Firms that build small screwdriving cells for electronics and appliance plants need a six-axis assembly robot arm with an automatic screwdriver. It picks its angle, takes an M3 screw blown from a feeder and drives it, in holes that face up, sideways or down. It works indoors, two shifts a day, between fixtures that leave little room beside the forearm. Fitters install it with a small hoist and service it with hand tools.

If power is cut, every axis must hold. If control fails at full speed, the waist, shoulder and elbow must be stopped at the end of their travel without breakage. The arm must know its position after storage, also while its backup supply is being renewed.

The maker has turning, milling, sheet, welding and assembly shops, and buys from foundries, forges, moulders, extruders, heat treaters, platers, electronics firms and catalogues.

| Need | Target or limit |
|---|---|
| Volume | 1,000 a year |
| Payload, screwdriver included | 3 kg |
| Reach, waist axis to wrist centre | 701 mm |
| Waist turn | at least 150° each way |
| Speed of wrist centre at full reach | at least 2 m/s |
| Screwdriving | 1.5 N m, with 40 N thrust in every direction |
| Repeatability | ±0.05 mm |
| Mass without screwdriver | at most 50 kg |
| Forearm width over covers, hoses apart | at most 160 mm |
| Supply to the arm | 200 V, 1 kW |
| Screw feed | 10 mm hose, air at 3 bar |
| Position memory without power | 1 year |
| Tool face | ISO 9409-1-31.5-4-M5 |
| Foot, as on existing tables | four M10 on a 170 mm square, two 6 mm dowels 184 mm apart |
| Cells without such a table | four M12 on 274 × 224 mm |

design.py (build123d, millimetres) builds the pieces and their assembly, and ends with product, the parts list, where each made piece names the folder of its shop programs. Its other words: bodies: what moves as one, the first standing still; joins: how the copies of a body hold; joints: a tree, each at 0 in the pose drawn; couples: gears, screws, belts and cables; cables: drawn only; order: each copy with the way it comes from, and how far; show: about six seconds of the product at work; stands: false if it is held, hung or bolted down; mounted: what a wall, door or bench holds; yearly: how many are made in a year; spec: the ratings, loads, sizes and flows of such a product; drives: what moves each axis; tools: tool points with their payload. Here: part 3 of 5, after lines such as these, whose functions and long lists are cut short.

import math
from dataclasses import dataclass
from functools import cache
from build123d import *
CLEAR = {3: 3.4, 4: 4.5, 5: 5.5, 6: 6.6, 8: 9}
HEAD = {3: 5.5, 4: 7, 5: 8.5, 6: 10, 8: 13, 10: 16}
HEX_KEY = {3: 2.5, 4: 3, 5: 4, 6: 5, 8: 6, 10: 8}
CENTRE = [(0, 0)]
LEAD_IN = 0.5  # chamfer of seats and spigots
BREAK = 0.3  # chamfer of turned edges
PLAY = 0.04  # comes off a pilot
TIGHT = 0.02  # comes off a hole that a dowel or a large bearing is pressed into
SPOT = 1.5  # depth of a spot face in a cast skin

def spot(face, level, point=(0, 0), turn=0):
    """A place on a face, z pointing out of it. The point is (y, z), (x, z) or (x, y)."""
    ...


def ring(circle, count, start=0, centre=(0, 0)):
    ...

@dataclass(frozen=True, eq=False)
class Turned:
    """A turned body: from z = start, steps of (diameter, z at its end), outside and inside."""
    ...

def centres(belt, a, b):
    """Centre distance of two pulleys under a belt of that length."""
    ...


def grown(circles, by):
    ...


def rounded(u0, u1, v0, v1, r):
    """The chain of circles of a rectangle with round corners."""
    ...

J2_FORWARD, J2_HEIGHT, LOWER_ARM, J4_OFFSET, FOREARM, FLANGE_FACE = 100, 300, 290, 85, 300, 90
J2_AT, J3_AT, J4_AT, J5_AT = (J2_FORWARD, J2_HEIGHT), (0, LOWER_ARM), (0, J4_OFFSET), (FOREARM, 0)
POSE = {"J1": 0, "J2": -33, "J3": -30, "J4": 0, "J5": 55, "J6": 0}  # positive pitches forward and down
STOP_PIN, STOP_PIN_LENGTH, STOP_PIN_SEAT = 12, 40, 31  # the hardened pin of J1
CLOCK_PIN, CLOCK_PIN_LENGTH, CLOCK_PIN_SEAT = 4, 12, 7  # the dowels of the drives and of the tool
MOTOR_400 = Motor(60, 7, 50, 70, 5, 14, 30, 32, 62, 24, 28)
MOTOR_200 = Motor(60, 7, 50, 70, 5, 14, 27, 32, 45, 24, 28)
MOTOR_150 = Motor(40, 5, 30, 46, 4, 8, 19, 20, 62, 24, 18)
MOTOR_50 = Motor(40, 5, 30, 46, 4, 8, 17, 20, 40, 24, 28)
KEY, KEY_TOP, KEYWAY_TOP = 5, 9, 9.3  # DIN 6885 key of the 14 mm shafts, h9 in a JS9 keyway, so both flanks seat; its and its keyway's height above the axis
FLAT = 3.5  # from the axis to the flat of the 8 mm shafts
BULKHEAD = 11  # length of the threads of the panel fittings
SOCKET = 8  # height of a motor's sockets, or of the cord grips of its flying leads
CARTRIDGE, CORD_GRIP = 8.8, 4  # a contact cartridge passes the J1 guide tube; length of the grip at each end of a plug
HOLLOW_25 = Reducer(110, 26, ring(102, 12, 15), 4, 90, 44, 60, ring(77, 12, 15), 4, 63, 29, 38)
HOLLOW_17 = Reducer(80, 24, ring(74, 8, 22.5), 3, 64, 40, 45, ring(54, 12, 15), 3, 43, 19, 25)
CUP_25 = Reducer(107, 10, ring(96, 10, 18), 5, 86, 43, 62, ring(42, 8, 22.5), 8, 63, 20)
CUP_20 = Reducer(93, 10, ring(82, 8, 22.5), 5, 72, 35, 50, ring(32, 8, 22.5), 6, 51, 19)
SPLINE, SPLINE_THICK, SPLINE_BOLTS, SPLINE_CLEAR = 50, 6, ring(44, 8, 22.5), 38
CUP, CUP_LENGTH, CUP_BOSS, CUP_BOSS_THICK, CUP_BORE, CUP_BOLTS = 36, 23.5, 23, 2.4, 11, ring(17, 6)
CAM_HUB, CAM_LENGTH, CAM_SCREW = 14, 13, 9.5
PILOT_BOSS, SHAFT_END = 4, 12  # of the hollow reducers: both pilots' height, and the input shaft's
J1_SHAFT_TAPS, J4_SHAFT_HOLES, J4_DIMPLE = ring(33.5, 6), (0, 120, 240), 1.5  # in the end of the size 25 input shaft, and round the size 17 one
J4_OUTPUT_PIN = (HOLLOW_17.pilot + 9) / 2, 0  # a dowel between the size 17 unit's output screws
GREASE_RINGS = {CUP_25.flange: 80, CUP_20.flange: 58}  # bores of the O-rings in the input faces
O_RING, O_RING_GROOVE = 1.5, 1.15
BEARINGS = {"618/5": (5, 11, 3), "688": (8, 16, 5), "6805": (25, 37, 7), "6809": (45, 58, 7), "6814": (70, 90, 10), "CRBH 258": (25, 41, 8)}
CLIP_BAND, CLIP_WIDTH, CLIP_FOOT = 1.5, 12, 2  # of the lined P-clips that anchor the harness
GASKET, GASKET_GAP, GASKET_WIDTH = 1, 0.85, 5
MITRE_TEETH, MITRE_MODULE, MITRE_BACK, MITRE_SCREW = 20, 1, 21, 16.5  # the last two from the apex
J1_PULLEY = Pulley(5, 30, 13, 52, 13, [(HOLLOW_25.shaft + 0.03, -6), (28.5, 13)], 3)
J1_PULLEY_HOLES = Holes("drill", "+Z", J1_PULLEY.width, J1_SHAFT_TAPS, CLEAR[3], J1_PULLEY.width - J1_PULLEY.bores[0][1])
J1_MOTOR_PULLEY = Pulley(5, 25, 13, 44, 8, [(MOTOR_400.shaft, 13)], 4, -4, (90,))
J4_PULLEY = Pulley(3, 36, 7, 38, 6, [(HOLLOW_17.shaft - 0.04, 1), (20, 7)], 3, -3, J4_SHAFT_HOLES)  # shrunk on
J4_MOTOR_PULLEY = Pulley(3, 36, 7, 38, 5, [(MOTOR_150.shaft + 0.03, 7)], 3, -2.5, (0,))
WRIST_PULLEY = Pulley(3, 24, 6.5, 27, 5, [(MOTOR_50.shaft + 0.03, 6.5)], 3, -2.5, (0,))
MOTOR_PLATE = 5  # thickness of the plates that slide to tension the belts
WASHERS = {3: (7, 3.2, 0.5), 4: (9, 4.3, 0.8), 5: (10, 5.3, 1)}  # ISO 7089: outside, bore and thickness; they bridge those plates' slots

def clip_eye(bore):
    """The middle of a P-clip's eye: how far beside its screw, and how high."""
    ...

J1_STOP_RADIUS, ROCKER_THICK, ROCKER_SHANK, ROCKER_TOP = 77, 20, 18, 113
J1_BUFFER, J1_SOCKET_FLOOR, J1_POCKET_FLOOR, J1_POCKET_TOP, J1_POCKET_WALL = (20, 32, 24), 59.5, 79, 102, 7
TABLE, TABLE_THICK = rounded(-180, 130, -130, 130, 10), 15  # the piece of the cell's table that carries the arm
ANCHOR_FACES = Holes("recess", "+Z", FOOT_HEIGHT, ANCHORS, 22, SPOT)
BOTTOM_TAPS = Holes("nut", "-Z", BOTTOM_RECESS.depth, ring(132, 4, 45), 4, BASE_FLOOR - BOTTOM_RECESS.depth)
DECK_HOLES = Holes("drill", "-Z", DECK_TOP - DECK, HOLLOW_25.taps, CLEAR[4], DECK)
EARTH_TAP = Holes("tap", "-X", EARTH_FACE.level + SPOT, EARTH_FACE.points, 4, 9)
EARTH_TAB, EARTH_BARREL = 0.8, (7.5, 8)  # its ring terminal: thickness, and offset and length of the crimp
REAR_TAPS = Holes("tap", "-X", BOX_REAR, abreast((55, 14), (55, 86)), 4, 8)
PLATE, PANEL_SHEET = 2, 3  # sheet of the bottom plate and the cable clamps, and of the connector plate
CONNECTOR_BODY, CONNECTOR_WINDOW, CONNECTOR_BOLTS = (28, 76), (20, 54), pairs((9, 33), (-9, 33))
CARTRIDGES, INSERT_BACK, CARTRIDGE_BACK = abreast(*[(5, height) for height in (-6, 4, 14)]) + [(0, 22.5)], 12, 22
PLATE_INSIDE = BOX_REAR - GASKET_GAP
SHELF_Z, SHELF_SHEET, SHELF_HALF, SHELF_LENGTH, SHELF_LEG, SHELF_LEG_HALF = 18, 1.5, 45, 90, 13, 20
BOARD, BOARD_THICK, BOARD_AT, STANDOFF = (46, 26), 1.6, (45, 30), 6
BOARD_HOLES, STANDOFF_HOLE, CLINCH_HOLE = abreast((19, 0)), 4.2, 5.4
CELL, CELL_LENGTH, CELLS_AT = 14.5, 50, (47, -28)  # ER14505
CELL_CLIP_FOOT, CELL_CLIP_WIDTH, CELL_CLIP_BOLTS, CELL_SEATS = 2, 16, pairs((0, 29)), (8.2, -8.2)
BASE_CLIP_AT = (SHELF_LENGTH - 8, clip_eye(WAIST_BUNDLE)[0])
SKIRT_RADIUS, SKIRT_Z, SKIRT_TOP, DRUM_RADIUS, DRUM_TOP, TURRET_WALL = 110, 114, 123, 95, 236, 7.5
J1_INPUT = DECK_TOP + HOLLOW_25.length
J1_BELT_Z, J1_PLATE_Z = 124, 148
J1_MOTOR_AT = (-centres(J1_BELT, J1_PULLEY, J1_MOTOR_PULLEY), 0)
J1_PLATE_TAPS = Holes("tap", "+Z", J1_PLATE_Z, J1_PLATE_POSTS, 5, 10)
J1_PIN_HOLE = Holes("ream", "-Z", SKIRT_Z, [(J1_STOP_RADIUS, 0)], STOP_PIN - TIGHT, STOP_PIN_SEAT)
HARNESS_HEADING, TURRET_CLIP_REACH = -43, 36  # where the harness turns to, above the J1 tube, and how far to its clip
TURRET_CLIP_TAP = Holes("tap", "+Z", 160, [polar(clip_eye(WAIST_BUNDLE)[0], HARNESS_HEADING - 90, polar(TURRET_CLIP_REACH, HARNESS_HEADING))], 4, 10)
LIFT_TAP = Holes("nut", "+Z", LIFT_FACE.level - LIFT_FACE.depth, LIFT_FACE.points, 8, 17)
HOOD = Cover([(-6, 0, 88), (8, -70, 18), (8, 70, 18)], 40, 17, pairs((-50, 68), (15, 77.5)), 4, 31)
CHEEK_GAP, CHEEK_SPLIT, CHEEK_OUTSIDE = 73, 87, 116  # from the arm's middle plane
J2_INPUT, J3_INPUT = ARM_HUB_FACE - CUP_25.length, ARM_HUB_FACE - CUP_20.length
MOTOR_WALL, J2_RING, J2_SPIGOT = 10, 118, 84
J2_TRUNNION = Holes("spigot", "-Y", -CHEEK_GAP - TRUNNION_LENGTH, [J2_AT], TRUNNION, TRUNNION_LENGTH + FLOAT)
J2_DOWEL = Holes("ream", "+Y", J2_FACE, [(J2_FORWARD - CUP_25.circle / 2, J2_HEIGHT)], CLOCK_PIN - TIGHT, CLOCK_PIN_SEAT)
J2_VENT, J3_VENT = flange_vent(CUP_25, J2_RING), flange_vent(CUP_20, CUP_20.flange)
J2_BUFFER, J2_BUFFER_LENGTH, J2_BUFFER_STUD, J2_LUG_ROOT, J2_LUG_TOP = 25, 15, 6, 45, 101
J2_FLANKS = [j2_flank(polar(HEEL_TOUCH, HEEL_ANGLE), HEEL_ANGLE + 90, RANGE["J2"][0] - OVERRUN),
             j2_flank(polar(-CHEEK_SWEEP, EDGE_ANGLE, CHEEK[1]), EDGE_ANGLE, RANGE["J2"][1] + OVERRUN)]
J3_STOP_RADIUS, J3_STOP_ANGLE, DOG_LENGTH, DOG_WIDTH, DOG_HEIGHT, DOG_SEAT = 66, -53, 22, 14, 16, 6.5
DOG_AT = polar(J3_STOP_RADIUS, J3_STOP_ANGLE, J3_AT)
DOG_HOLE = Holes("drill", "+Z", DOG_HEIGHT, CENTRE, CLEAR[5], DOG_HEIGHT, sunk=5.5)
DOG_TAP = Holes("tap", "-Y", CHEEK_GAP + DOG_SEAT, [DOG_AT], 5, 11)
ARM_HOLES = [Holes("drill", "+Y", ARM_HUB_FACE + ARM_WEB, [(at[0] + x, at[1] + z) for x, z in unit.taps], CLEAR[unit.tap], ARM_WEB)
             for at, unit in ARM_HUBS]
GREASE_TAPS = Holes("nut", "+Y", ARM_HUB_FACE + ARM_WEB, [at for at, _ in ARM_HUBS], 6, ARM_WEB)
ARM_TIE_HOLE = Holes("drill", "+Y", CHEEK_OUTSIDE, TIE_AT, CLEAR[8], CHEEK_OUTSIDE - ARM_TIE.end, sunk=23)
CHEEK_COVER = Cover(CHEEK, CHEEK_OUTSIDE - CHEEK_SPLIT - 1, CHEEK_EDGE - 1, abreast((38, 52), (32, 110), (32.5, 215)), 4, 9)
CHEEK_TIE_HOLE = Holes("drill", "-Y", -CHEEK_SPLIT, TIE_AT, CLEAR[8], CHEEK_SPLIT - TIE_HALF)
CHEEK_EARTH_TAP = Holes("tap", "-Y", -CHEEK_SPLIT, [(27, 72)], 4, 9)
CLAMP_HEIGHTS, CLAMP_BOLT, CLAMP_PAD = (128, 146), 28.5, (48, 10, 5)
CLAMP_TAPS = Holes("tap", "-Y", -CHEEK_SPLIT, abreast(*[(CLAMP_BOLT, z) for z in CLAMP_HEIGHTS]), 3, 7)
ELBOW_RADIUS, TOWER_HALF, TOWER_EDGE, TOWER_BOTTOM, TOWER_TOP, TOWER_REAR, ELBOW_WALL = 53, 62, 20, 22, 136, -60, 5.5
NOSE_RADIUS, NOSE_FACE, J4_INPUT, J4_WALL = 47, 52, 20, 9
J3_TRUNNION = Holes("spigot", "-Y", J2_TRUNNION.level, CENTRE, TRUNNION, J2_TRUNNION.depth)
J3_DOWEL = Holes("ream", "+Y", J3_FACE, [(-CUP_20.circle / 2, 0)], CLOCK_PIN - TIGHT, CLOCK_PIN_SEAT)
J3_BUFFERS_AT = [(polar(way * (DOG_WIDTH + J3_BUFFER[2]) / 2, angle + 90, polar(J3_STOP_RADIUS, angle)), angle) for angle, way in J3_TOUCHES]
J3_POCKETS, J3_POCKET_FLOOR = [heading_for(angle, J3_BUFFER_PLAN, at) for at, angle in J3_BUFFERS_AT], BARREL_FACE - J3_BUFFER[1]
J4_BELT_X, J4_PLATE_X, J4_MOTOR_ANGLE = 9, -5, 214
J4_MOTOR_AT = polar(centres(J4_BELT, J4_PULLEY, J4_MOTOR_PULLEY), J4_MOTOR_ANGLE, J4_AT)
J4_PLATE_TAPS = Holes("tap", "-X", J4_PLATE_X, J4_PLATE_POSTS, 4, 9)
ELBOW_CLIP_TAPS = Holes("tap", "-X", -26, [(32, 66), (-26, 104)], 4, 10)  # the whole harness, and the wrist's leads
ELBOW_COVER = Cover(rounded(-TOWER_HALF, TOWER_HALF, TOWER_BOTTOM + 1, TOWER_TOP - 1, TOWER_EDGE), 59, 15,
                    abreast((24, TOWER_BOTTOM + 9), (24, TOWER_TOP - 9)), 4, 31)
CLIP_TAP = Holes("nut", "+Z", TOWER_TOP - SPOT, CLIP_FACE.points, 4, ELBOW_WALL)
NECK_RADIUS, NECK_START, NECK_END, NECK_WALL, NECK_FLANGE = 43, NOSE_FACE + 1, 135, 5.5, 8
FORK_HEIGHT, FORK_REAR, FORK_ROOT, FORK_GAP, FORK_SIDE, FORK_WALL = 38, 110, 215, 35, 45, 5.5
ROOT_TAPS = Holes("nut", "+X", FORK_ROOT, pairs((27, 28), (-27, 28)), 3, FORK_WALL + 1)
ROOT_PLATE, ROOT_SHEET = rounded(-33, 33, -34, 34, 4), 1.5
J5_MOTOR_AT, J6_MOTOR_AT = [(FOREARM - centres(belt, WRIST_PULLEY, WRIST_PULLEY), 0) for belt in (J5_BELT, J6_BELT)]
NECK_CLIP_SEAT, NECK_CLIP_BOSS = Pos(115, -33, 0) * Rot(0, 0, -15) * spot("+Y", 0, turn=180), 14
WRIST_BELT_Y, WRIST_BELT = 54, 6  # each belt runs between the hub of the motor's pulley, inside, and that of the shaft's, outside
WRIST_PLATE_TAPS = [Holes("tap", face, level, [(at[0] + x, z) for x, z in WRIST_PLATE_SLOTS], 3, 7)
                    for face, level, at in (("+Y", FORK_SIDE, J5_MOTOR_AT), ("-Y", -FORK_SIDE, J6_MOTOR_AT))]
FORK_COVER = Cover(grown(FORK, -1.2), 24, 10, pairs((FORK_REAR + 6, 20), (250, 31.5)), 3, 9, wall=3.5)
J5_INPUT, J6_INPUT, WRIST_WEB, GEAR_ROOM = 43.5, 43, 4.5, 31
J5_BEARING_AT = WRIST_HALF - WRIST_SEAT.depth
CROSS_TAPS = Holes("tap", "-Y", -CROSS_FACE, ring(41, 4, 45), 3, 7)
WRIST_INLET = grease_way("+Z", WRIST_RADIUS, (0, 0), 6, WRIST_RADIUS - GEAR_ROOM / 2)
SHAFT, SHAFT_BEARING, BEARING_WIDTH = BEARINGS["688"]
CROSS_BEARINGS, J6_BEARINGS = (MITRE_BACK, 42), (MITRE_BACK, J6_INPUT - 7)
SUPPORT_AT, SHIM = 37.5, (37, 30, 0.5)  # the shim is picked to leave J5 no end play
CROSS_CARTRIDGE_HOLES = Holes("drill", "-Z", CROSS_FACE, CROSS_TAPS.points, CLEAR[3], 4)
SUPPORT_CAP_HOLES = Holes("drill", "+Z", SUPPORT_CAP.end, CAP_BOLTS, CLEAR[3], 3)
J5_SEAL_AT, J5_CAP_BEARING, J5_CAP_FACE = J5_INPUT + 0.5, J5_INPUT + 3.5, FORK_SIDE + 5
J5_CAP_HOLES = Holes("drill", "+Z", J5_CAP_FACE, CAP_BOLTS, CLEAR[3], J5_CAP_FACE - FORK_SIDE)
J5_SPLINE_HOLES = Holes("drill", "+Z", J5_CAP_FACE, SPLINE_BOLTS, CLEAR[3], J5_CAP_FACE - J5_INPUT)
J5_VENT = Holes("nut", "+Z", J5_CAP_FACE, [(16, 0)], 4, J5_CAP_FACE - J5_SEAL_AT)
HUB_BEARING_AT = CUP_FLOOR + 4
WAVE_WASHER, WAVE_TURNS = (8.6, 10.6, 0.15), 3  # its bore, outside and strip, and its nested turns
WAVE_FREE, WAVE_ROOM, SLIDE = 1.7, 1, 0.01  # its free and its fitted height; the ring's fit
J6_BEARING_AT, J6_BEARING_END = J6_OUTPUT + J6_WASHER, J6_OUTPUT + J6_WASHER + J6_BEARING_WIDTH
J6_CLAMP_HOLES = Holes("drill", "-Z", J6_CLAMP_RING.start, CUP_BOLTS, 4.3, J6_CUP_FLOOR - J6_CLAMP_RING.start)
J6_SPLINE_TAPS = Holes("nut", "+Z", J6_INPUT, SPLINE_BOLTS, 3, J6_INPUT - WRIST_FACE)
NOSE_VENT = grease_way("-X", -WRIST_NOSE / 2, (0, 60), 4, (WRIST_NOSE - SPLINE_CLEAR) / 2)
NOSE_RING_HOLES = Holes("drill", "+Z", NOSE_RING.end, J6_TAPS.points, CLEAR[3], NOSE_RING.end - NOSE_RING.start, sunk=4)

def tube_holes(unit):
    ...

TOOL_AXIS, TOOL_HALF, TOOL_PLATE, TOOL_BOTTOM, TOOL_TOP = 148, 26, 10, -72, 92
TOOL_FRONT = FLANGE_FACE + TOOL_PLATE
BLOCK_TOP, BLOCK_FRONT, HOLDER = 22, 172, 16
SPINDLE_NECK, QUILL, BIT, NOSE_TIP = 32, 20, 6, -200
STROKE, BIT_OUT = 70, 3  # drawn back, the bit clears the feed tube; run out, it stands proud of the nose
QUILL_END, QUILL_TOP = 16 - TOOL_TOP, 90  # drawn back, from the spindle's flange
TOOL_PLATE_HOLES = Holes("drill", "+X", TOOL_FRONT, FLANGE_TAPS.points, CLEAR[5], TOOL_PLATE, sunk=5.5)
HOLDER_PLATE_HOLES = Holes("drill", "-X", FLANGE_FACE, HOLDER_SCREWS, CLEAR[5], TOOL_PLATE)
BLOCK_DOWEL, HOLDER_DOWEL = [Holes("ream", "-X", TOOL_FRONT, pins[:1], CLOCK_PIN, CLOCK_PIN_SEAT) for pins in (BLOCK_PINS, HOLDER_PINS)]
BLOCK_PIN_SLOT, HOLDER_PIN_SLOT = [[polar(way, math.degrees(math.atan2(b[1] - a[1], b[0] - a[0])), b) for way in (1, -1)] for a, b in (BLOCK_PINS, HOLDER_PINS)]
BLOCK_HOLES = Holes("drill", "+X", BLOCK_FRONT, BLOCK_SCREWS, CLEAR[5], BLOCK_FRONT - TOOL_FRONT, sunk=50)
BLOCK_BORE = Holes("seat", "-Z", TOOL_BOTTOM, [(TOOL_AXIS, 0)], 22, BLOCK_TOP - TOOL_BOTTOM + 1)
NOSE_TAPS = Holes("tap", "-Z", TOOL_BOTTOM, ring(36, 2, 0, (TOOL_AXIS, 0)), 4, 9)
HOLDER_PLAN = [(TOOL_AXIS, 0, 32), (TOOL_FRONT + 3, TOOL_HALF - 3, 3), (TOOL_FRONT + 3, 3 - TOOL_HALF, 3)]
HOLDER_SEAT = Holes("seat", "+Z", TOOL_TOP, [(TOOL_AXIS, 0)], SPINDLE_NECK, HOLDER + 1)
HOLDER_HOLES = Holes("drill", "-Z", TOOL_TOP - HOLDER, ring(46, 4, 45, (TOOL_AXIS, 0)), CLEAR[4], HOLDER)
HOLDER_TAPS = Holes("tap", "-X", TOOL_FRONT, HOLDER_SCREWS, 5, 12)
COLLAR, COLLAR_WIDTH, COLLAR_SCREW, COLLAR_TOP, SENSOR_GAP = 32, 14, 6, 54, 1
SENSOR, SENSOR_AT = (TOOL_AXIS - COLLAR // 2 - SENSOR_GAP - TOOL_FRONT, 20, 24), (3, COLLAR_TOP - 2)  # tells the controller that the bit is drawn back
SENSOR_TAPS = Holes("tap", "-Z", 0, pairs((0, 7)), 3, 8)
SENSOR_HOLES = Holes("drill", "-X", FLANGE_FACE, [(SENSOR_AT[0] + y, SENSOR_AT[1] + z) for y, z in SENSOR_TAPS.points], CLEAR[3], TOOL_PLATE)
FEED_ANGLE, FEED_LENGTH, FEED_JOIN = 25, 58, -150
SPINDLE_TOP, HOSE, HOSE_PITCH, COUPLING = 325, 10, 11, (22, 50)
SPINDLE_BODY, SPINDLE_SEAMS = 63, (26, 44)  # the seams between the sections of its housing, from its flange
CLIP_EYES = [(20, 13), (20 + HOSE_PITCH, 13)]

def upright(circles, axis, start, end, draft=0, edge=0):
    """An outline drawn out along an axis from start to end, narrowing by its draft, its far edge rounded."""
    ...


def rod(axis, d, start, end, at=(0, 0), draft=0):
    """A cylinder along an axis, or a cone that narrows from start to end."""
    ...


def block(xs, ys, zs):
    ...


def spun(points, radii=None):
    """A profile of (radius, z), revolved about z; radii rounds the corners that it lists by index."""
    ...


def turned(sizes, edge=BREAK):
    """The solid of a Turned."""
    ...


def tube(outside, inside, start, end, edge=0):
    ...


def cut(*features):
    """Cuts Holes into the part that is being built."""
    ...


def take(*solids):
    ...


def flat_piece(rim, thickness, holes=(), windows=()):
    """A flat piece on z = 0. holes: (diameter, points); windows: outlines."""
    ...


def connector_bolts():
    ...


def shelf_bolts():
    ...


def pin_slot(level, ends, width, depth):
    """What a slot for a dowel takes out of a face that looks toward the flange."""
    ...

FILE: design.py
def make_spindle_holder():
    with BuildPart() as holder:
        add(upright(HOLDER_PLAN, "Z", TOOL_TOP - HOLDER, TOOL_TOP))
        cut(HOLDER_SEAT, HOLDER_HOLES, HOLDER_TAPS, HOLDER_DOWEL)
        take(pin_slot(TOOL_FRONT, HOLDER_PIN_SLOT, CLOCK_PIN, CLOCK_PIN_SEAT))
    return holder.part


# ---------------------------------------------------------------- bought parts

@cache
def cap_screw(size, length):
    """ISO 4762."""
    with BuildPart() as screw:
        add(spun([(0, -length), (0.4 * size, -length), (size / 2, 0.1 * size - length), (size / 2, 0), (HEAD[size] / 2, 0),
                  (HEAD[size] / 2, 0.9 * size), (0.45 * HEAD[size], size), (0, size)]))
        with BuildSketch(Plane.XY.offset(size)):
            RegularPolygon(HEX_KEY[size] / 2, 6, major_radius=False)
        extrude(amount=-0.55 * size, mode=Mode.SUBTRACT)
    return screw.part


@cache
def button_screw(size, length):
    """ISO 7380."""
    with BuildPart() as screw:
        add(spun([(0, -length), (size / 2, -length), (size / 2, 0), (0.95 * size, 0), (0.95 * size, 0.1 * size),
                  (0.75 * size, 0.4 * size), (0.4 * size, 0.55 * size), (0, 0.55 * size)]))
        with BuildSketch(Plane.XY.offset(0.55 * size)):
            RegularPolygon(0.32 * size, 6, major_radius=False)
        extrude(amount=-0.33 * size, mode=Mode.SUBTRACT)
    return screw.part


@cache
def set_screw(size, length):
    """ISO 4026."""
    with BuildPart() as screw:
        add(spun([(0, -length), (0.38 * size, -length), (size / 2, 0.12 * size - length), (size / 2, 0), (0, 0)]))
        with BuildSketch():
            RegularPolygon(size / 4, 6, major_radius=False)
        extrude(amount=-size / 2, mode=Mode.SUBTRACT)
    return screw.part


@cache
def bearing_ring(name, inner):
    bore, outside, width = BEARINGS[name]
    split_at, play = bore + 0.32 * (outside - bore), 0.1
    if inner:
        return turned(Turned(0, [(split_at, 0.3 * width), (split_at - 1, 0.7 * width), (split_at, width)], [(bore, width)]))
    return tube(outside, split_at + play, 0, width, BREAK) + tube(split_at + 1, split_at - 1 + play, 0.3 * width + play / 2, 0.7 * width - play / 2)


@cache
def lip_seal(bore, outside, width):
    r, big = bore / 2, outside / 2
    return spun([(big, 0), (big, width), (r + 1, width), (r, width - 1), (r, 1), (r + 1, 1), (r + 1, width - 1.2), (big - 1, width - 1.2), (big - 1, 0)])


@cache
def o_ring(bore):
    return Solid.make_torus((bore + O_RING) / 2, O_RING / 2)


def motor_section(motor):
    """The frame's square, relieved at the corners for the screws and their driver."""
    arm = motor.circle / math.sqrt(8) - HEAD[motor.screw] / 2 - 0.5
    with BuildSketch() as section:
        RectangleRounded(motor.frame, 2 * arm, 1.5)
        RectangleRounded(2 * arm, motor.frame, 1.5)
    return section.sketch


def socket_at(motor, encoder):
    """The middle of the face of a socket, where its cable leaves."""
    if encoder:
        return Vector(min(19, 0.4 * motor.frame) + SOCKET + 1, 0, -motor.stator - motor.brake - 5)
    return Vector(motor.frame / 2 + SOCKET, 0, 6 - motor.stator)


@cache
def motor_stator(motor):
    socket = socket_at(motor, False)
    with BuildPart() as stator:
        with BuildSketch():
            RectangleRounded(motor.frame, motor.frame, motor.frame / 10)
            with Locations(*motor.bolts):
                Circle(CLEAR[motor.screw] / 2, mode=Mode.SUBTRACT)
        extrude(amount=-motor.flange)
        extrude(motor_section(motor), amount=-motor.stator)
        add(tube(motor.pilot - PLAY, 0, -1, 2.5, BREAK))
        add(block((0, socket.X), (-7, 7), (socket.Z - 6, socket.Z + 6)))
        take(rod("Z", motor.rotor + 1, -12, 6 - motor.stator), rod("Z", motor.shaft + 0.1, 5, -motor.stator))
    return stator.part


@cache
def motor_rotor(motor):
    with BuildPart() as rotor:
        add(tube(motor.shaft, 0, -motor.stator - motor.brake - 8, motor.reach, BREAK))
        add(rod("Z", motor.rotor, -12.5, 6.5 - motor.stator))
        add(rod("Z", 0.6 * motor.frame, -motor.stator - 4.2, -motor.stator - 6.8))  # brake disc
        if motor.shaft > SHAFT:
            add(block((0, KEY_TOP), (-KEY / 2, KEY / 2), (11, motor.reach - 1)))
            take(rod("Z", 5, motor.reach, motor.reach - 12))
        else:
            take(block((FLAT, SHAFT), (-SHAFT, SHAFT), (4, motor.reach)))
    return rotor.part


@cache
def motor_brake(motor):
    front = -motor.stator
    with BuildPart() as brake:
        add(tube(0.9 * motor.frame, motor.shaft + 0.4, front - motor.brake, front, 0.5))
        take(rod("Z", 0.6 * motor.frame + 1, front - 4, front - 7))
    return brake.part


@cache
def motor_encoder(motor):
    front, socket = -motor.stator - motor.brake, socket_at(motor, True)
    with BuildPart() as encoder:
        add(tube(min(38, 0.8 * motor.frame), 0, -motor.length, front, 1))
        add(block((0, socket.X), (-5, 5), (socket.Z - 4, socket.Z + 4)))
        take(rod("Z", motor.shaft + 0.4, front, front - 9))
    return encoder.part


def cup_levels(unit):
    """Where a cup reducer's teeth, its cross roller bearing and its output pilot begin."""
    return 1, unit.length - 1.5 * unit.tap - 3, unit.length - 3


def tap_depth(unit):
    return 9 if unit.shaft else {8: 12, 6: 11}[unit.tap]


@cache
def circular_spline(unit):
    with BuildPart() as spline:
        if unit.shaft:
            top = unit.length
            add(turned(Turned(8.5, [(unit.body, top), (unit.pilot - PLAY, top + PILOT_BOSS)],
                              [(unit.pitch + 4, top - 18), (unit.pitch + 0.2, top - 8), (unit.shaft + 0.1, top + PILOT_BOSS)])))
            take(*[rod("Z", unit.tap, top, top - tap_depth(unit), at) for at in unit.taps])
            take(*[rod("Z", 3, top + PILOT_BOSS, top - 2, at) for at in tube_holes(unit).points])
            if unit is HOLLOW_17:
                take(rod("Z", CLOCK_PIN - TIGHT, top, top - CLOCK_PIN_SEAT, J4_OUTPUT_PIN))
        else:
            teeth, bearing, _ = cup_levels(unit)
            add(turned(Turned(0, [(unit.flange - PLAY, unit.thick), (unit.body - PLAY, bearing)],
                              [(unit.pitch + 0.2, teeth + 9), (unit.pitch + 4, bearing)])))
            take(tube(GREASE_RINGS[unit.flange] + 4, GREASE_RINGS[unit.flange] - 0.2, 0, O_RING_GROOVE))
            take(*[rod("Z", CLEAR[unit.screw], 0, unit.thick, at) for at in unit.bolts], *[rod("Z", CLEAR[4], 0, unit.thick, at) for at in unit.keepers])
    return spline.part


@cache
def flexspline(unit):
    with BuildPart() as cup:
        if unit.shaft:
            add(turned(Turned(6, [(unit.flange - 0.2, 8), (unit.pitch, unit.length - 9)], [(unit.pitch - 1.6, unit.length - 9)]), 0))
            take(*[rod("Z", CLEAR[unit.screw], 6, 8, at) for at in unit.bolts])
        else:
            teeth, bearing, _ = cup_levels(unit)
            add(turned(Turned(teeth, [(unit.pitch, bearing - 0.5), (unit.pilot - 2, bearing)], [(unit.pitch - 1.6, bearing - 2), (unit.bore + 2, bearing)]), 0))
    return cup.part


@cache
def wave_generator(unit):
    cam = unit.pitch - 1.7
    with BuildPart() as generator:
        if unit.shaft:
            top = unit.length
            add(turned(Turned(-SHAFT_END, [(unit.shaft, top - 18), (cam, top - 9.5), (unit.shaft, top + 3)], [(unit.bore, top + 3)])))
            if unit is HOLLOW_25:
                take(*[rod("Z", 3, -SHAFT_END, 7 - SHAFT_END, at) for at in J1_SHAFT_TAPS])
            else:
                seat = J4_BELT_X - J4_PULLEY.screw_z - J4_INPUT
                take(*[rod("X", 3.2, unit.shaft / 2 - J4_DIMPLE, unit.shaft, (0, seat)).rotate(Axis.Z, angle) for angle in J4_SHAFT_HOLES])
        else:
            tip = (MOTOR_400 if unit is CUP_25 else MOTOR_200).reach - MOTOR_WALL
            add(turned(Turned(1, [(cam, 10), (26, tip + 2)], [(MOTOR_400.shaft + PLAY, tip), (CLEAR[5], tip + 2)])))
            take(block((0, KEYWAY_TOP), (-KEY / 2, KEY / 2), (0, tip)))
    return generator.part


@cache
def outer_race(unit):
    """The outer ring of a reducer's cross roller bearing."""
    with BuildPart() as race:
        if unit.shaft:
            add(tube(unit.flange - PLAY, unit.body + 0.1, 8, unit.thick, BREAK))
            take(*[rod("Z", CLEAR[unit.screw], 8, unit.thick, at) for at in unit.bolts])
        else:
            add(tube(unit.body - PLAY, unit.pilot + 0.06, *cup_levels(unit)[1:], BREAK))
    return race.part


@cache
def output_hub(unit):
    """The inner ring of a cup reducer's cross roller bearing."""
    with BuildPart() as hub:
        add(tube(unit.pilot - PLAY, unit.bore, cup_levels(unit)[1], unit.length, BREAK))
        take(*[rod("Z", unit.tap, unit.length, unit.length - tap_depth(unit), at) for at in unit.taps])
    return hub.part


@cache
def input_cover(unit):
    with BuildPart() as cover:
        add(turned(Turned(-PILOT_BOSS, [(unit.pilot - PLAY, 0), (unit.flange - PLAY, 6)], [(unit.shaft + 0.1, 6)])))
        take(*[rod("Z", CLEAR[unit.screw], 0, 6, at) for at in unit.bolts])
    return cover.part


@cache
def wrist_spline():
    """The circular spline of a size 14 set, its input face on z = 0."""
    with BuildPart() as spline:
        add(tube(SPLINE - PLAY, CUP + 0.2, 0, SPLINE_THICK, BREAK))
        take(*[rod("Z", 3.5, 0, SPLINE_THICK, at) for at in SPLINE_BOLTS])
    return spline.part


@cache
def wrist_flexspline():
    floor = CUP_LENGTH - CUP_BOSS_THICK
    with BuildPart() as cup:
        add(turned(Turned(0, [(CUP, floor + 0.8), (CUP_BOSS, CUP_LENGTH)], [(CUP - 1.6, floor), (CUP_BORE, CUP_LENGTH)]), 0))
        take(*[rod("Z", CLEAR[4], floor, CUP_LENGTH, at) for at in CUP_BOLTS])
    return cup.part


@cache
def wrist_wave_generator():
    """Its hub points into the cup, and has a set screw toward +x."""
    with BuildPart() as generator:
        add(turned(Turned(0, [(CUP - 1.7, SPLINE_THICK), (CAM_HUB, CAM_LENGTH)], [(SHAFT + 0.01, CAM_LENGTH)])))
        take(rod("X", 3, 0, CAM_HUB, (0, CAM_SCREW)))
    return generator.part


@cache
def mitre_gear():
    """Straight mitre gear, apex at the origin, with a tooth space toward +x."""
    m, r = MITRE_MODULE, MITRE_MODULE * MITRE_TEETH / 2
    slant, virtual = math.sqrt(0.5), r * math.sqrt(2)
    base, toe = virtual * math.cos(math.radians(20)), 0.68

    def involute(radius):
        angle = math.acos(min(base / radius, 1))
        return math.tan(angle) - angle

    flank = []
    for radius in (virtual + m * h for h in (-1.25, -0.8, -0.4, 0, 0.5, 1.3)):
        half = (math.pi * m / 4 + 0.04) / virtual + involute(radius) - involute(virtual)
        rise = radius * math.cos(half) - virtual
        flank.append(Vector(r + slant * rise, radius * math.sin(half), r - slant * rise))
    space = flank + [Vector(p.X, -p.Y, p.Z) for p in flank[::-1]]
    gap = Solid.make_loft([Wire.make_polygon([p * f for p in space]) for f in (toe - 0.1, 1.1)], ruled=True)
    tip, root = (r + slant * m, r - slant * m), (r - 2 * slant * m, r + 2 * slant * m)
    with BuildPart() as gear:
        add(spun([(SHAFT / 2, toe * root[1]), (toe * root[0], toe * root[1]), (toe * tip[0], toe * tip[1]), tip, (8, r + 2),
                  (8, MITRE_BACK - 1), (5.2, MITRE_BACK - 1), (5.2, MITRE_BACK), (SHAFT / 2, MITRE_BACK)]))
        take(*[gap.rotate(Axis.Z, 360 * k / MITRE_TEETH) for k in range(MITRE_TEETH)])
    return gear.part


@cache
def mitre_wheel(phase):
    """The gear with its set screw toward +x, and its teeth turned from there by a part of their pitch."""
    return mitre_gear().rotate(Axis.Z, 360 * phase / MITRE_TEETH) - rod("X", 3, 0, 10, (0, MITRE_SCREW))


@cache
def toothed_belt(length, a, b, width):
    """The belt's back, from pulley a at the origin to pulley b on +x; its teeth are left out."""
    wheels = [(0, 0, a.outside / 2 + 0.02), (centres(length, a, b), 0, b.outside / 2 + 0.02)]
    return flat_piece(grown(wheels, 0.36 * a.pitch), width, windows=[wheels])


def make_wave_washer():
    """Three waves, standing on z = 0; its nested turns are drawn as one, and 0.2 into the ring that it presses."""
    bore, outside, strip = WAVE_WASHER
    thick = WAVE_TURNS * strip
    rise = WAVE_ROOM + 0.2 - thick
    with BuildPart() as washer:
        for start in (0, 120, 240):
            for angle in range(start, start + 121, 15):
                with BuildSketch(Plane.XZ.rotated((0, 0, angle))):
                    with Locations((bore / 2, rise * math.sin(math.radians(1.5 * angle)) ** 2)):
                        Rectangle((outside - bore) / 2, thick, align=Align.MIN)
            loft()
    return washer.part


def clinch_nut(size):
    shank, body, height = {3: (STANDOFF_HOLE, 6.3, 1.5), 4: (CLINCH_HOLE, 7.9, 2)}[size]
    return turned(Turned(-0.9, [(shank, 0), (body, height)], [(size, height)]), 0)


def pad(long, wide, thick):
    return block((-long / 2, long / 2), (-wide / 2, wide / 2), (0, thick))


def make_j2_stop_buffer():
    """A round buffer on a steel plate with a stud."""
    return spun([(0, -10), (J2_BUFFER_STUD / 2, -10), (J2_BUFFER_STUD / 2, 0), (J2_BUFFER / 2, 0), (J2_BUFFER / 2, J2_BUFFER_LENGTH), (0, J2_BUFFER_LENGTH)], {4: 2})


def p_clip(bore):
    """Its screw at the origin, its eye along y on the +x side."""
    eye, half = clip_eye(bore), CLIP_WIDTH / 2
    with BuildPart() as clip:
        add(flat_piece(rounded(-half, eye[0], -half, half, 2), CLIP_FOOT, [(CLEAR[4], CENTRE)]))
        add(rod("Y", bore + 2 * CLIP_BAND, -half, half, (eye[0], eye[1] + 0.1)))
        take(rod("Y", bore, -half, half, (eye[0], eye[1] + 0.1)))
    return clip.part


@cache
def lead_plug(d, length):
    """A plug and its socket, mated and locked, along z about their middle."""
    half = length / 2
    return turned(Turned(-half, [(d - 2, CORD_GRIP - half), (d, half - CORD_GRIP), (d - 2, half)]))


def make_hose_tie():
    eyes = [(way * HOSE_PITCH / 2, 0, HOSE / 2) for way in (-1, 1)]
    with BuildPart() as tie:
        add(flat_piece(grown(eyes, 1.2), 4.6, windows=[eyes]))
        add(block((-3, 3), (HOSE / 2 + 1, HOSE / 2 + 5), (-1, 5.6)))
    return tie.part


def make_quill_sensor():
    """Stands on z = 0, its sensing face on top, with a window for its lamp."""
    deep, wide, high = SENSOR
    with BuildPart() as sensor:
        add(flat_piece(rounded(-wide / 2, wide / 2, -high / 2, high / 2, 2), deep))
        cut(SENSOR_TAPS)
        take(block((wide / 2 - 1, wide / 2), (-7, 7), (deep - 14, deep - 9)))
    return sensor.part


def make_earth_terminal():
    """A toothed ring terminal, its crimp bent up beside the screw."""
    offset, length = EARTH_BARREL
    with BuildPart() as terminal:
        add(flat_piece([(0, 0, 4), (0, offset, 2)], EARTH_TAB, [(4.3, CENTRE)]))
        add(rod("Z", 3.6, EARTH_TAB, length, (0, offset)))
    return terminal.part


def end_cap(d):
    return turned(Turned(-5.5, [(d, -0.5)], [(d - 3, -2), (0, -0.5)]))


def dowel(d, length):
    """ISO 2338."""
    return tube(d, 0, 0, length, d / 10)


def make_cell_clip():
    """Two sprung seats on a foot; the cells lie along y."""
    z, long, wide = CELL_CLIP_FOOT + CELL / 2, CELL_SEATS[0] + 9, CELL_CLIP_WIDTH / 2
    with BuildPart() as clip:
        add(flat_piece([(long - 3, -wide, 3), (long - 3, wide, 3), (*CELL_CLIP_BOLTS[0], 4), (3 - long, wide, 3), (3 - long, -wide, 3),
                        (*CELL_CLIP_BOLTS[1], 4)], CELL_CLIP_FOOT, [(CLEAR[3], CELL_CLIP_BOLTS)]))
        add([rod("Y", CELL + 3, -wide, wide, (x, z)) for x in CELL_SEATS])
        take(*[rod("Y", CELL, -wide, wide, (x, z)) for x in CELL_SEATS], block((-long, long), (-wide, wide), (z + 3.5, z + CELL)))
    return clip.part


def make_connector():
    """Bulkhead housing with its insert, its cartridges and the pins of its locking levers; z points into the base."""
    (wide, long), (u, v) = CONNECTOR_BODY, CONNECTOR_WINDOW
    with BuildPart() as connector:
        add(flat_piece(rounded(-wide / 2, wide / 2, -long / 2, long / 2, 3), 5, [(CLEAR[3], CONNECTOR_BOLTS)]).moved(Pos(0, 0, -5)))
        add(upright(rounded(-u / 2 - 2, u / 2 + 2, -v / 2 - 2, v / 2 + 2, 3), "Z", -5, -26))
        add(upright(rounded(-u / 2, u / 2, -v / 2, v / 2, 2), "Z", 0, INSERT_BACK))
        add([rod("Z", CARTRIDGE, INSERT_BACK, CARTRIDGE_BACK, at) for at in CARTRIDGES])
        add([rod("X", 6, -wide / 2, wide / 2, (y, -16)) for y in (-18, 18)])
        take(upright(rounded(1 - u / 2, u / 2 - 1, 1 - v / 2, v / 2 - 1, 2), "Z", -20, -26))
        with Locations((0, 0, -20)):
            with GridLocations(4, 5.4, 4, 9):
                Cylinder(0.8, 5, align=(Align.CENTER, Align.CENTER, Align.MAX))
    return connector.part


@cache
def bulkhead(thread, bore):
    """A round fitting whose collar stands on z = 0."""
    with BuildPart() as fitting:
        add(tube(thread, bore, -BULKHEAD, 12))
        add(lock_nut(thread))
    return fitting.part


@cache
def lock_nut(thread):
    with BuildPart() as nut:
        with BuildSketch():
            RegularPolygon(thread / 2 + 1.5, 6, major_radius=False)
            Circle(thread / 2, mode=Mode.SUBTRACT)
        extrude(amount=3)
    return nut.part


def make_hose_clip():
    """Holds the screw hose and the spindle's cable across the elbow, along y."""
    with BuildPart() as clip:
        add(flat_piece(rounded(-7, 7, -7, 7, 3), 2, [(CLEAR[4], CENTRE)]))
        add(block((5, 8), (-5, 5), (1.2, 6)))
        add(upright([(11, 6, 4), *[(*eye, 8) for eye in CLIP_EYES[::-1]]], "Y", -7, 7))
        take(upright([(*eye, HOSE / 2 + 0.6) for eye in CLIP_EYES], "Y", -8, 8))
    return clip.part


def coupling(*bores):
    return turned(Turned(0, [(COUPLING[0], 30), (16, COUPLING[1])], bores), 1)


def make_spindle():
    """The screwdriver's housing with its motors, on z = 0."""
    top = SPINDLE_TOP - TOOL_TOP
    body = [*[step for z in SPINDLE_SEAMS for step in ((SPINDLE_BODY, z), (SPINDLE_BODY - 3, z + 1))], (SPINDLE_BODY, 88)]
    with BuildPart() as spindle:
        add(turned(Turned(-36, [(SPINDLE_NECK - 6, -HOLDER - 4), (SPINDLE_NECK - PLAY, 0), (58, 14), *body, (46, 96), (51, top - 12), (22, top)],
                          [(QUILL + 0.1, QUILL_TOP - 5 - STROKE), (QUILL + 6.1, QUILL_TOP), (0, top)]), 1))
        take(*[rod("Z", 4, 0, 10, at) for at in ring(46, 4, 45)])
    return spindle.part


def make_quill():
    """Slides out of the spindle, and carries the bit; its collar ends the stroke both ways."""
    return turned(Turned(QUILL_END, [(QUILL, QUILL_TOP - 5), (QUILL + 6, QUILL_TOP)], [(BIT + 0.1, QUILL_END + 40), (0, QUILL_TOP)]))


def make_quill_collar():
    with BuildPart() as collar:
        add(tube(COLLAR, QUILL + PLAY, 0, COLLAR_WIDTH, LEAD_IN))
        take(rod("X", COLLAR_SCREW, 0, COLLAR, (0, COLLAR_WIDTH / 2)))
    return collar.part


def make_bit():
    tip = NOSE_TIP - BIT_OUT + STROKE - TOOL_TOP
    return turned(Turned(tip, [(2.5, tip + 5), (BIT, QUILL_END + 39.9)]))


def feed_branch():
    """The axis of the nosepiece's feed tube, in the flange's frame."""
    return Pos(TOOL_AXIS, 0, FEED_JOIN) * Rot(FEED_ANGLE, 0, 0)


def make_nosepiece():
    """The sprung jaws in its tip, which hold the blown screw, are left out."""
    feed = feed_branch()
    with BuildPart() as nose:
        add(spun([(0, NOSE_TIP), (4.5, NOSE_TIP), (6, NOSE_TIP + 30), (8, NOSE_TIP + 36), (8, TOOL_BOTTOM - 36), (13, TOOL_BOTTOM - 24), (13, TOOL_BOTTOM),
                  (BLOCK_BORE.d / 2 - PLAY / 2, TOOL_BOTTOM), (BLOCK_BORE.d / 2 - PLAY / 2, TOOL_BOTTOM + 12), (0, TOOL_BOTTOM + 12)]).moved(Pos(TOOL_AXIS, 0, 0)))
        add(upright([chain for at in NOSE_TAPS.points for chain in ((*at, 5), (TOOL_AXIS, 0, 15))], "Z", TOOL_BOTTOM - 6, TOOL_BOTTOM))
        add(rod("Z", 12, 0, FEED_LENGTH).moved(feed))
        take(rod("Z", BIT + 0.2, NOSE_TIP, 0, (TOOL_AXIS, 0)), rod("Z", BIT, 0, FEED_LENGTH).moved(feed))
        take(*[rod("Z", CLEAR[4], TOOL_BOTTOM - 6, TOOL_BOTTOM, at) for at in NOSE_TAPS.points])
    return nose.part


# ---------------------------------------------------------------- where everything stands

BASE = Pos(0, 0, TABLE_THICK) * Rot(0, 0, -90)
TURRET = BASE * Rot(0, 0, POSE["J1"])
ARM = TURRET * Pos(J2_FORWARD, 0, J2_HEIGHT) * Rot(0, POSE["J2"], 0)
ELBOW = ARM * Pos(0, 0, LOWER_ARM) * Rot(0, POSE["J3"], 0)
FORE = ELBOW * Pos(0, 0, J4_OFFSET) * Rot(POSE["J4"], 0, 0)
WRIST = FORE * Pos(FOREARM, 0, 0) * Rot(0, POSE["J5"], 0)
FLANGE = WRIST * Rot(POSE["J6"], 0, 0)
OVER = Rot(180, 0, 0)


def up(z):
    return Pos(0, 0, z)


J1_UNIT = TURRET * spot("-Z", J1_INPUT)
J2_UNIT = TURRET * spot("+Y", J2_INPUT, J2_AT)
J3_UNIT = ELBOW * spot("+Y", J3_INPUT)
J4_UNIT = ELBOW * spot("+X", J4_INPUT, J4_AT)
J5_UNIT = FORE * spot("-Y", J5_INPUT, J5_AT)
J6_UNIT = WRIST * spot("+X", J6_INPUT)
J2_HUB = ARM * spot("+Y", J2_INPUT)
J3_HUB = ARM * spot("+Y", J3_INPUT, J3_AT)
J5_HUB = WRIST * spot("-Y", J5_INPUT)
J1_MOTOR = TURRET * spot("-Z", J1_PLATE_Z + MOTOR_PLATE, J1_MOTOR_AT, 90)
J2_MOTOR = J2_UNIT * up(-MOTOR_WALL) * Rot(0, 0, 180)
J3_MOTOR = J3_UNIT * up(-MOTOR_WALL) * Rot(0, 0, -90)
J4_MOTOR = ELBOW * spot("+X", J4_PLATE_X - MOTOR_PLATE, J4_MOTOR_AT)
J5_MOTOR = FORE * spot("+Y", FORK_SIDE, J5_MOTOR_AT, 90)

J6_MOTOR = FORE * spot("-Y", -FORK_SIDE, J6_MOTOR_AT, -90)
J5_AXIS, CROSS_AXIS, J6_AXIS = FORE * spot("+Y", 0, J5_AT), WRIST * spot("-Y", 0), WRIST * spot("+X", 0)
SUPPORT_AXIS = FORE * spot("-Y", 0, J5_AT)
J1_WHEEL = TURRET * up(J1_BELT_Z)
J1_MOTOR_WHEEL = J1_MOTOR * up(J1_PLATE_Z + MOTOR_PLATE - J1_BELT_Z - J1_PULLEY.width)
J4_WHEEL = ELBOW * spot("-X", J4_BELT_X, J4_AT)
J4_MOTOR_WHEEL = J4_MOTOR * up(J4_BELT_X - J4_PULLEY.width - J4_PLATE_X + MOTOR_PLATE)
WRIST_WHEELS = [*[shaft * up(WRIST_BELT_Y + WRIST_BELT) * OVER for shaft in (J5_AXIS, CROSS_AXIS)],
                *[motor * up(WRIST_BELT_Y - FORK_SIDE) for motor in (J5_MOTOR, J6_MOTOR)]]
J1_TUBE_AT, J4_TUBE_AT = J1_UNIT * up(HOLLOW_25.length + PILOT_BOSS), J4_UNIT * up(HOLLOW_17.length + PILOT_BOSS)
HOOD_AT = TURRET * up(DRUM_TOP)
CHEEK_COVER_AT = ARM * spot("-Y", -CHEEK_SPLIT)
ELBOW_COVER_AT = ELBOW * spot("-X", TOWER_REAR, turn=180)
FORK_COVERS_AT = [FORE * spot("+Y", FORK_SIDE), FORE * spot("-Y", -FORK_SIDE)]
PANEL = BASE * spot("-X", PLATE_INSIDE - PANEL_SHEET) * OVER  # the connector plate's outer face, z inward
SHELF = BASE * Pos(PLATE_INSIDE, 0, SHELF_Z)
BOARD_PLACE = SHELF * Pos(*BOARD_AT, STANDOFF)
CELL_CLIP = SHELF * Pos(*CELLS_AT, SHELF_SHEET) * Rot(0, 0, 90)
CELLS = [SHELF * Pos(CELLS_AT[0] - CELL_LENGTH / 2, CELLS_AT[1] + y, SHELF_SHEET + CELL_CLIP_FOOT + CELL / 2) * Rot(0, 90, 0) for y in CELL_SEATS]
COUPLINGS = [BASE * spot("-Y", -150, (x, COUPLING[0] / 2 - TABLE_THICK)) for x in (-215, -239)]  # to the screw feeder and the controller
CLIP = ELBOW * CLIP_TAP.places()[0]
J1_STOP_PIN, J3_STOP_DOG = TURRET * J1_PIN_HOLE.places(-STOP_PIN_SEAT)[0], ARM * spot("-Y", DOG_TAP.level, DOG_AT, J3_STOP_ANGLE)
J1_BUFFERS = [BASE * Pos(-J1_STOP_RADIUS, side * (ROCKER_SHANK + J1_BUFFER[1]) / 2, J1_POCKET_FLOOR) for side in (1, -1)]
J2_BUFFERS = [TURRET * flank.place for flank in J2_FLANKS]
J3_BUFFERS = [ELBOW * spot("+Y", J3_POCKET_FLOOR, middle, -angle) for middle, angle in J3_BUFFERS_AT]
DRIVE_DOWELS = [TURRET * J2_DOWEL.places()[0], ELBOW * J3_DOWEL.places()[0], J4_UNIT * Pos(*J4_OUTPUT_PIN, HOLLOW_17.length)]
LINERS = [TURRET * J2_TRUNNION.places()[0], ELBOW * J3_TRUNNION.places()[0]]
BASE_CLIP = SHELF * Pos(*BASE_CLIP_AT, SHELF_SHEET) * Rot(0, 0, -90)
TURRET_CLIP = TURRET * TURRET_CLIP_TAP.places()[0] * Rot(0, 0, HARNESS_HEADING + 90)
ELBOW_CLIP, WRIST_CLIP = [ELBOW * place * Rot(0, 0, turn) for place, turn in zip(ELBOW_CLIP_TAPS.places(), (180, 90))]
NECK_CLIP = FORE * NECK_CLIP_SEAT
EARTHS = [BASE * EARTH_TAP.places()[0] * Rot(0, 0, 180), ARM * CHEEK_EARTH_TAP.places()[0] * Rot(0, 0, 180)]
CLAMPS = [CHEEK_COVER_AT * Pos(0, z, 0) for z in CLAMP_HEIGHTS]
SPINDLE = FLANGE * Pos(TOOL_AXIS, 0, TOOL_TOP)
COLLAR_PLACE, SENSOR_PLACE = FLANGE * Pos(TOOL_AXIS, 0, COLLAR_TOP - COLLAR_WIDTH), FLANGE * spot("+X", TOOL_FRONT, SENSOR_AT)


def on(frame, holes, lift=0):
    return [frame * place for place in holes.places(lift)]


def at(frame, points, z=0, turn=Pos()):
    return [frame * Pos(*p, z) * turn for p in points]


def radial(frame, z, radius, angles=(0,)):
    return [frame * Rot(0, 0, a) * spot("+X", radius, (0, z)) for a in angles]


def motor_bolts(frame, motor):
    return at(frame, motor.bolts, -motor.flange, OVER)


def plate_screws(frame, *taps):
    """The places of a motor plate's screws, on top of their washers."""
    return [place for holes in taps for place in on(frame, holes, MOTOR_PLATE + WASHERS[holes.d][2])]


def pulley_screws(frame, pulley, tip, length):
    return radial(frame, pulley.screw_z, tip + length, pulley.screw_angles)


SOCKET_CAP, BUTTON, SET = "ISO4762", "ISO7380", "ISO4026"
# name: standard, size, length, body, places
SCREWS = {
    "Anchor bolt": (SOCKET_CAP, 10, 30, "base", on(BASE, ANCHOR_FACES, 2 - SPOT)),
    "Bottom plate screw": (BUTTON, 4, 8, "base", on(BASE, BOTTOM_TAPS, PLATE)),
    "Connector plate screw with thread lock": (SOCKET_CAP, 4, 10, "base", on(BASE, REAR_TAPS, GASKET_GAP + PANEL_SHEET)),
    "Connector screw with thread seal": (SOCKET_CAP, 3, 8, "base", at(PANEL, connector_bolts(), -5, OVER)),
    "Shelf screw with thread seal": (SOCKET_CAP, 3, 5, "base", at(PANEL, shelf_bolts(), PANEL_SHEET + SHELF_SHEET + 0.5)),
    "Earth screw": (SOCKET_CAP, 4, 8, "base", [EARTHS[0] * up(EARTH_TAB)]),
    "Base clip screw with thread lock": (SOCKET_CAP, 4, 6, "base", [BASE_CLIP * up(CLIP_FOOT)]),
    "Cell clip screw with thread lock": (SOCKET_CAP, 3, 5, "base", at(CELL_CLIP, CELL_CLIP_BOLTS, CELL_CLIP_FOOT)),
    "Board screw": (SOCKET_CAP, 3, 5, "base", at(BOARD_PLACE, BOARD_HOLES, BOARD_THICK)),
    "J1 output screw": (SOCKET_CAP, 4, 20, "base", on(BASE, DECK_HOLES)),
    "J1 tube screw with thread lock": (SOCKET_CAP, 3, 8, "base", on(J1_TUBE_AT, tube_holes(HOLLOW_25))),
    "J1 reducer screw": (SOCKET_CAP, 4, 35, "turret", at(J1_UNIT, HOLLOW_25.bolts, HOLLOW_25.thick)),
    "J1 pulley screw with thread lock": (SOCKET_CAP, 3, 25, "J1 input", on(J1_WHEEL, J1_PULLEY_HOLES)),
    "J1 motor set screw with thread lock": (SET, 4, 10, "J1 rotor", pulley_screws(J1_MOTOR_WHEEL, J1_MOTOR_PULLEY, MOTOR_400.shaft / 2, 10)),
    "Turret clip screw with thread lock": (SOCKET_CAP, 4, 10, "turret", [TURRET_CLIP * up(CLIP_FOOT)]),
    "Lifting hole plug with thread seal": (SET, 8, 8, "turret", on(TURRET, LIFT_TAP)),
    "J1 motor screw": (SOCKET_CAP, 5, 12, "turret", motor_bolts(J1_MOTOR, MOTOR_400)),
    "J1 plate screw": (SOCKET_CAP, 5, 14, "turret", plate_screws(TURRET, J1_PLATE_TAPS)),
    "Turret cover screw with thread lock": (SOCKET_CAP, 4, 40, "turret", on(HOOD_AT, HOOD.holes, GASKET_GAP)),
    "J2 motor screw with thread seal": (SOCKET_CAP, 5, 16, "turret", motor_bolts(J2_MOTOR, MOTOR_400)),
    "J2 shaft screw with thread lock": (SOCKET_CAP, 5, 12, "J2 rotor", [J2_MOTOR * up(MOTOR_400.reach + 2)]),
    "J2 keeper screw": (SOCKET_CAP, 4, 14, "turret", at(J2_UNIT, CUP_25.keepers, CUP_25.thick)),
    "J2 outlet plug with thread seal": (SET, 4, 5, "turret", on(J2_UNIT, J2_VENT[0], -0.5)),
    "J2 reducer screw": (SOCKET_CAP, 5, 25, "turret", at(J2_UNIT, CUP_25.bolts, CUP_25.thick)),
    "J2 output screw": (SOCKET_CAP, 8, 20, "lower arm", on(ARM, ARM_HOLES[0])),
    "J3 output screw": (SOCKET_CAP, 6, 20, "lower arm", on(ARM, ARM_HOLES[1])),
    "Stop dog screw with thread lock": (SOCKET_CAP, 5, 20, "lower arm", on(J3_STOP_DOG, DOG_HOLE)),
    "Cheek earth screw": (SOCKET_CAP, 4, 8, "lower arm", [EARTHS[1] * up(EARTH_TAB)]),
    "Grease plug with thread seal": (BUTTON, 6, 8, "lower arm", on(ARM, GREASE_TAPS)),
    "Tie screw": (SOCKET_CAP, 8, 30, "lower arm", on(ARM, ARM_TIE_HOLE) + on(ARM, CHEEK_TIE_HOLE)),
    "Cable clamp screw": (SOCKET_CAP, 3, 8, "lower arm", on(ARM, CLAMP_TAPS, PLATE)),
    "Cheek cover screw with thread lock": (SOCKET_CAP, 4, 16, "lower arm", on(CHEEK_COVER_AT, CHEEK_COVER.holes, GASKET_GAP)),
    "J3 motor screw with thread seal": (SOCKET_CAP, 5, 16, "elbow", motor_bolts(J3_MOTOR, MOTOR_200)),
    "J3 shaft screw with thread lock": (SOCKET_CAP, 5, 12, "J3 rotor", [J3_MOTOR * up(MOTOR_200.reach + 2)]),
    "J3 keeper screw": (SOCKET_CAP, 4, 14, "elbow", at(J3_UNIT, CUP_20.keepers, CUP_20.thick)),
    "J3 outlet plug with thread seal": (SET, 4, 5, "elbow", on(J3_UNIT, J3_VENT[0], -0.5)),
    "J3 reducer screw": (SOCKET_CAP, 5, 30, "elbow", at(J3_UNIT, CUP_20.bolts, CUP_20.thick)),
    "J4 reducer screw": (SOCKET_CAP, 3, 30, "elbow", at(J4_UNIT, HOLLOW_17.bolts, HOLLOW_17.thick)),
    "J4 pulley set screw with thread lock": (SET, 3, 6, "J4 input", pulley_screws(J4_WHEEL, J4_PULLEY, HOLLOW_17.shaft / 2 - J4_DIMPLE, 6)),
    "J4 motor set screw with thread lock": (SET, 3, 10, "J4 rotor", pulley_screws(J4_MOTOR_WHEEL, J4_MOTOR_PULLEY, FLAT, 10)),
    "J4 motor screw": (SOCKET_CAP, 4, 10, "elbow", motor_bolts(J4_MOTOR, MOTOR_150)),
    "J4 plate screw": (SOCKET_CAP, 4, 12, "elbow", plate_screws(ELBOW, J4_PLATE_TAPS)),
    "Elbow clip screw with thread lock": (SOCKET_CAP, 4, 10, "elbow", on(ELBOW, ELBOW_CLIP_TAPS, CLIP_FOOT)),
    "Elbow cover screw with thread lock": (SOCKET_CAP, 4, 40, "elbow", on(ELBOW_COVER_AT, ELBOW_COVER.holes, GASKET_GAP)),
    "Hose clip screw with thread lock": (SOCKET_CAP, 4, 6, "elbow", [CLIP * up(2)]),
    "J4 tube screw with thread lock": (SOCKET_CAP, 3, 8, "forearm", on(J4_TUBE_AT, tube_holes(HOLLOW_17))),
    "J4 output screw": (SOCKET_CAP, 3, 16, "forearm", at(J4_UNIT, HOLLOW_17.taps, HOLLOW_17.length + NECK_FLANGE)),
    "Forearm clip screw with thread lock": (SOCKET_CAP, 4, 8, "forearm", [NECK_CLIP * up(CLIP_FOOT)]),
    "Fork plate screw with thread lock": (SOCKET_CAP, 3, 6, "forearm", on(FORE, ROOT_TAPS, ROOT_SHEET)),
    "J5 reducer screw": (SOCKET_CAP, 3, 16, "forearm", on(J5_AXIS, J5_SPLINE_HOLES)),
    "J5 cap screw": (SOCKET_CAP, 3, 12, "forearm", on(J5_AXIS, J5_CAP_HOLES)),
    "J5 outlet plug with thread seal": (BUTTON, 4, 5, "forearm", on(J5_AXIS, J5_VENT)),
    "Support cap screw": (SOCKET_CAP, 3, 10, "forearm", on(SUPPORT_AXIS, SUPPORT_CAP_HOLES)),
    "J5 motor screw": (SOCKET_CAP, 4, 10, "forearm", motor_bolts(J5_MOTOR, MOTOR_50)),
    "J6 motor screw": (SOCKET_CAP, 4, 10, "forearm", motor_bolts(J6_MOTOR, MOTOR_50)),
    "Wrist plate screw": (SOCKET_CAP, 3, 10, "forearm", plate_screws(FORE, *WRIST_PLATE_TAPS)),
    "Forearm cover screw with thread lock": (SOCKET_CAP, 3, 16, "forearm", [p for frame in FORK_COVERS_AT for p in on(frame, FORK_COVER.holes, GASKET_GAP)]),
    **{f"{body} set screw with thread lock": (SET, 3, 6, body, pulley_screws(wheel, WRIST_PULLEY, FLAT, 6))
       for body, wheel in zip(("J5 input", "J6 cross shaft", "J5 rotor", "J6 rotor"), WRIST_WHEELS)},
    "Cross gear set screw with thread lock": (SET, 3, 4, "J6 cross shaft", radial(CROSS_AXIS, MITRE_SCREW, FLAT + 4)),
    "J6 gear set screw with thread lock": (SET, 3, 4, "J6 input", radial(J6_AXIS, MITRE_SCREW, FLAT + 4)),
    "J5 generator set screw with thread lock": (SET, 3, 4, "J5 input", radial(J5_UNIT, CAM_SCREW, FLAT + 4)),
    "J6 generator set screw with thread lock": (SET, 3, 4, "J6 input", radial(J6_UNIT, CAM_SCREW, FLAT + 4)),
    "J5 output screw": (SOCKET_CAP, 4, 12, "wrist", at(J5_HUB, CUP_BOLTS, CUP_LENGTH + WRIST_WEB)),
    "Wrist grease plug with thread seal": (SET, 6, 6, "wrist", on(WRIST, WRIST_INLET[0], -0.5)),
    "Cross cartridge screw": (SOCKET_CAP, 3, 10, "wrist", on(WRIST, CROSS_TAPS, CROSS_CARTRIDGE_HOLES.depth)),
    "J6 reducer screw": (SOCKET_CAP, 3, 10, "wrist", on(J6_AXIS, J6_SPLINE_TAPS, SPLINE_THICK)),
    "Nose screw": (SOCKET_CAP, 3, 45, "wrist", on(J6_AXIS, NOSE_RING_HOLES)),
    "J6 outlet plug with thread seal": (SET, 4, 5, "wrist", on(J6_AXIS, NOSE_VENT[0], -0.5)),
    "J6 output screw": (SOCKET_CAP, 4, 12, "flange", on(J6_AXIS, J6_CLAMP_HOLES)),
    "Sensor screw": (SOCKET_CAP, 3, 16, "flange", on(FLANGE, SENSOR_HOLES)),
    "Collar set screw with thread lock": (SET, COLLAR_SCREW, 6, "quill", radial(COLLAR_PLACE, COLLAR_WIDTH / 2, COLLAR / 2)),
    "Tool plate screw": (SOCKET_CAP, 5, 12, "flange", on(FLANGE, TOOL_PLATE_HOLES)),
    "Guide block screw": (SOCKET_CAP, 5, 30, "flange", on(FLANGE, BLOCK_HOLES)),
    "Holder screw": (SOCKET_CAP, 5, 20, "flange", on(FLANGE, HOLDER_PLATE_HOLES)),
    "Spindle screw": (SOCKET_CAP, 4, 25, "flange", on(FLANGE, HOLDER_HOLES)),
    "Nosepiece screw": (SOCKET_CAP, 4, 12, "flange", on(FLANGE, NOSE_TAPS, 6)),
}
PLATE_WASHERS = {f"{plate} plate washer": SCREWS[f"{plate} plate screw"] for plate in ("J1", "J4", "Wrist")}


def screws(name):
    standard, size, length, _, places = SCREWS[name]
    screw = {SOCKET_CAP: cap_screw, BUTTON: button_screw, SET: set_screw}[standard](size, length)
    return [place * screw for place in places]


def washers(name):
    _, size, _, _, places = PLATE_WASHERS[name]
    outside, bore, thick = WASHERS[size]
    washer = tube(outside, bore, 0, thick)
    return [place * up(-thick) * washer for place in places]


MOTORS = {"400 W": (MOTOR_400, [J1_MOTOR, J2_MOTOR]), "200 W": (MOTOR_200, [J3_MOTOR]), "150 W": (MOTOR_150, [J4_MOTOR]),
          "50 W": (MOTOR_50, [J5_MOTOR, J6_MOTOR])}
# name: size, places, body of the outer ring and of the inner ring
ROLLING_BEARINGS = {
    "J2 support bearing": ("6814", [ARM * spot("-Y", -CHEEK_GAP)], "lower arm", "turret"),
    "J3 support bearing": ("6814", [ARM * spot("-Y", -CHEEK_GAP, J3_AT)], "lower arm", "elbow"),
    "J5 main bearing": ("6809", [J5_AXIS * up(J5_BEARING_AT)], "wrist", "forearm"),
    "J5 support bearing": ("6805", [SUPPORT_AXIS * up(SUPPORT_AT)], "forearm", "wrist"),
    "J5 cap bearing": ("688", [J5_AXIS * up(J5_CAP_BEARING)], "forearm", "J5 input"),
    "J5 hub bearing": ("618/5", [J5_AXIS * up(HUB_BEARING_AT)], "wrist", "J5 input"),
    "Cross shaft bearing": ("688", [CROSS_AXIS * up(z) for z in CROSS_BEARINGS], "wrist", "J6 cross shaft"),
    "J6 shaft bearing": ("688", [J6_AXIS * up(z) for z in J6_BEARINGS], "wrist", "J6 input"),
    "J6 output bearing": ("CRBH 258", [J6_AXIS * up(J6_BEARING_AT)], "wrist", "flange"),
}


def motors(power, part):
    motor, places = MOTORS[power]
    return [place * part(motor) for place in places]


def rings(name, inner):
    size, places, *_ = ROLLING_BEARINGS[name]
    return [place * bearing_ring(size, inner) for place in places]


def face_ring(frame, bore):
    """An O-ring in a groove that opens on z = 0."""
    return frame * up(O_RING_GROOVE / 2) * o_ring(bore)


def grease_ring(frame, unit):
    return face_ring(frame, GREASE_RINGS[unit.flange])


# ---------------------------------------------------------------- cables

FRAMES = {"base": BASE, "turret": TURRET, "lower arm": ARM, "elbow": ELBOW, "forearm": FORE, "flange": FLANGE}


def within(body, *corners):
    """Corners of a cable's way, from (x, y, z) in a link's frame."""
    return [(body, (FRAMES[body] * Pos(*corner)).position) for corner in corners]


def headings(corners):
    return [(b - a).normalized() for (_, a), (_, b) in zip(corners, corners[1:])]


def listed(d, finish, through):
    return {"d": d, "finish": finish, "through": [[body, [round(v, 2) for v in p], [round(v, 4) for v in t]] for body, p, t in through]}
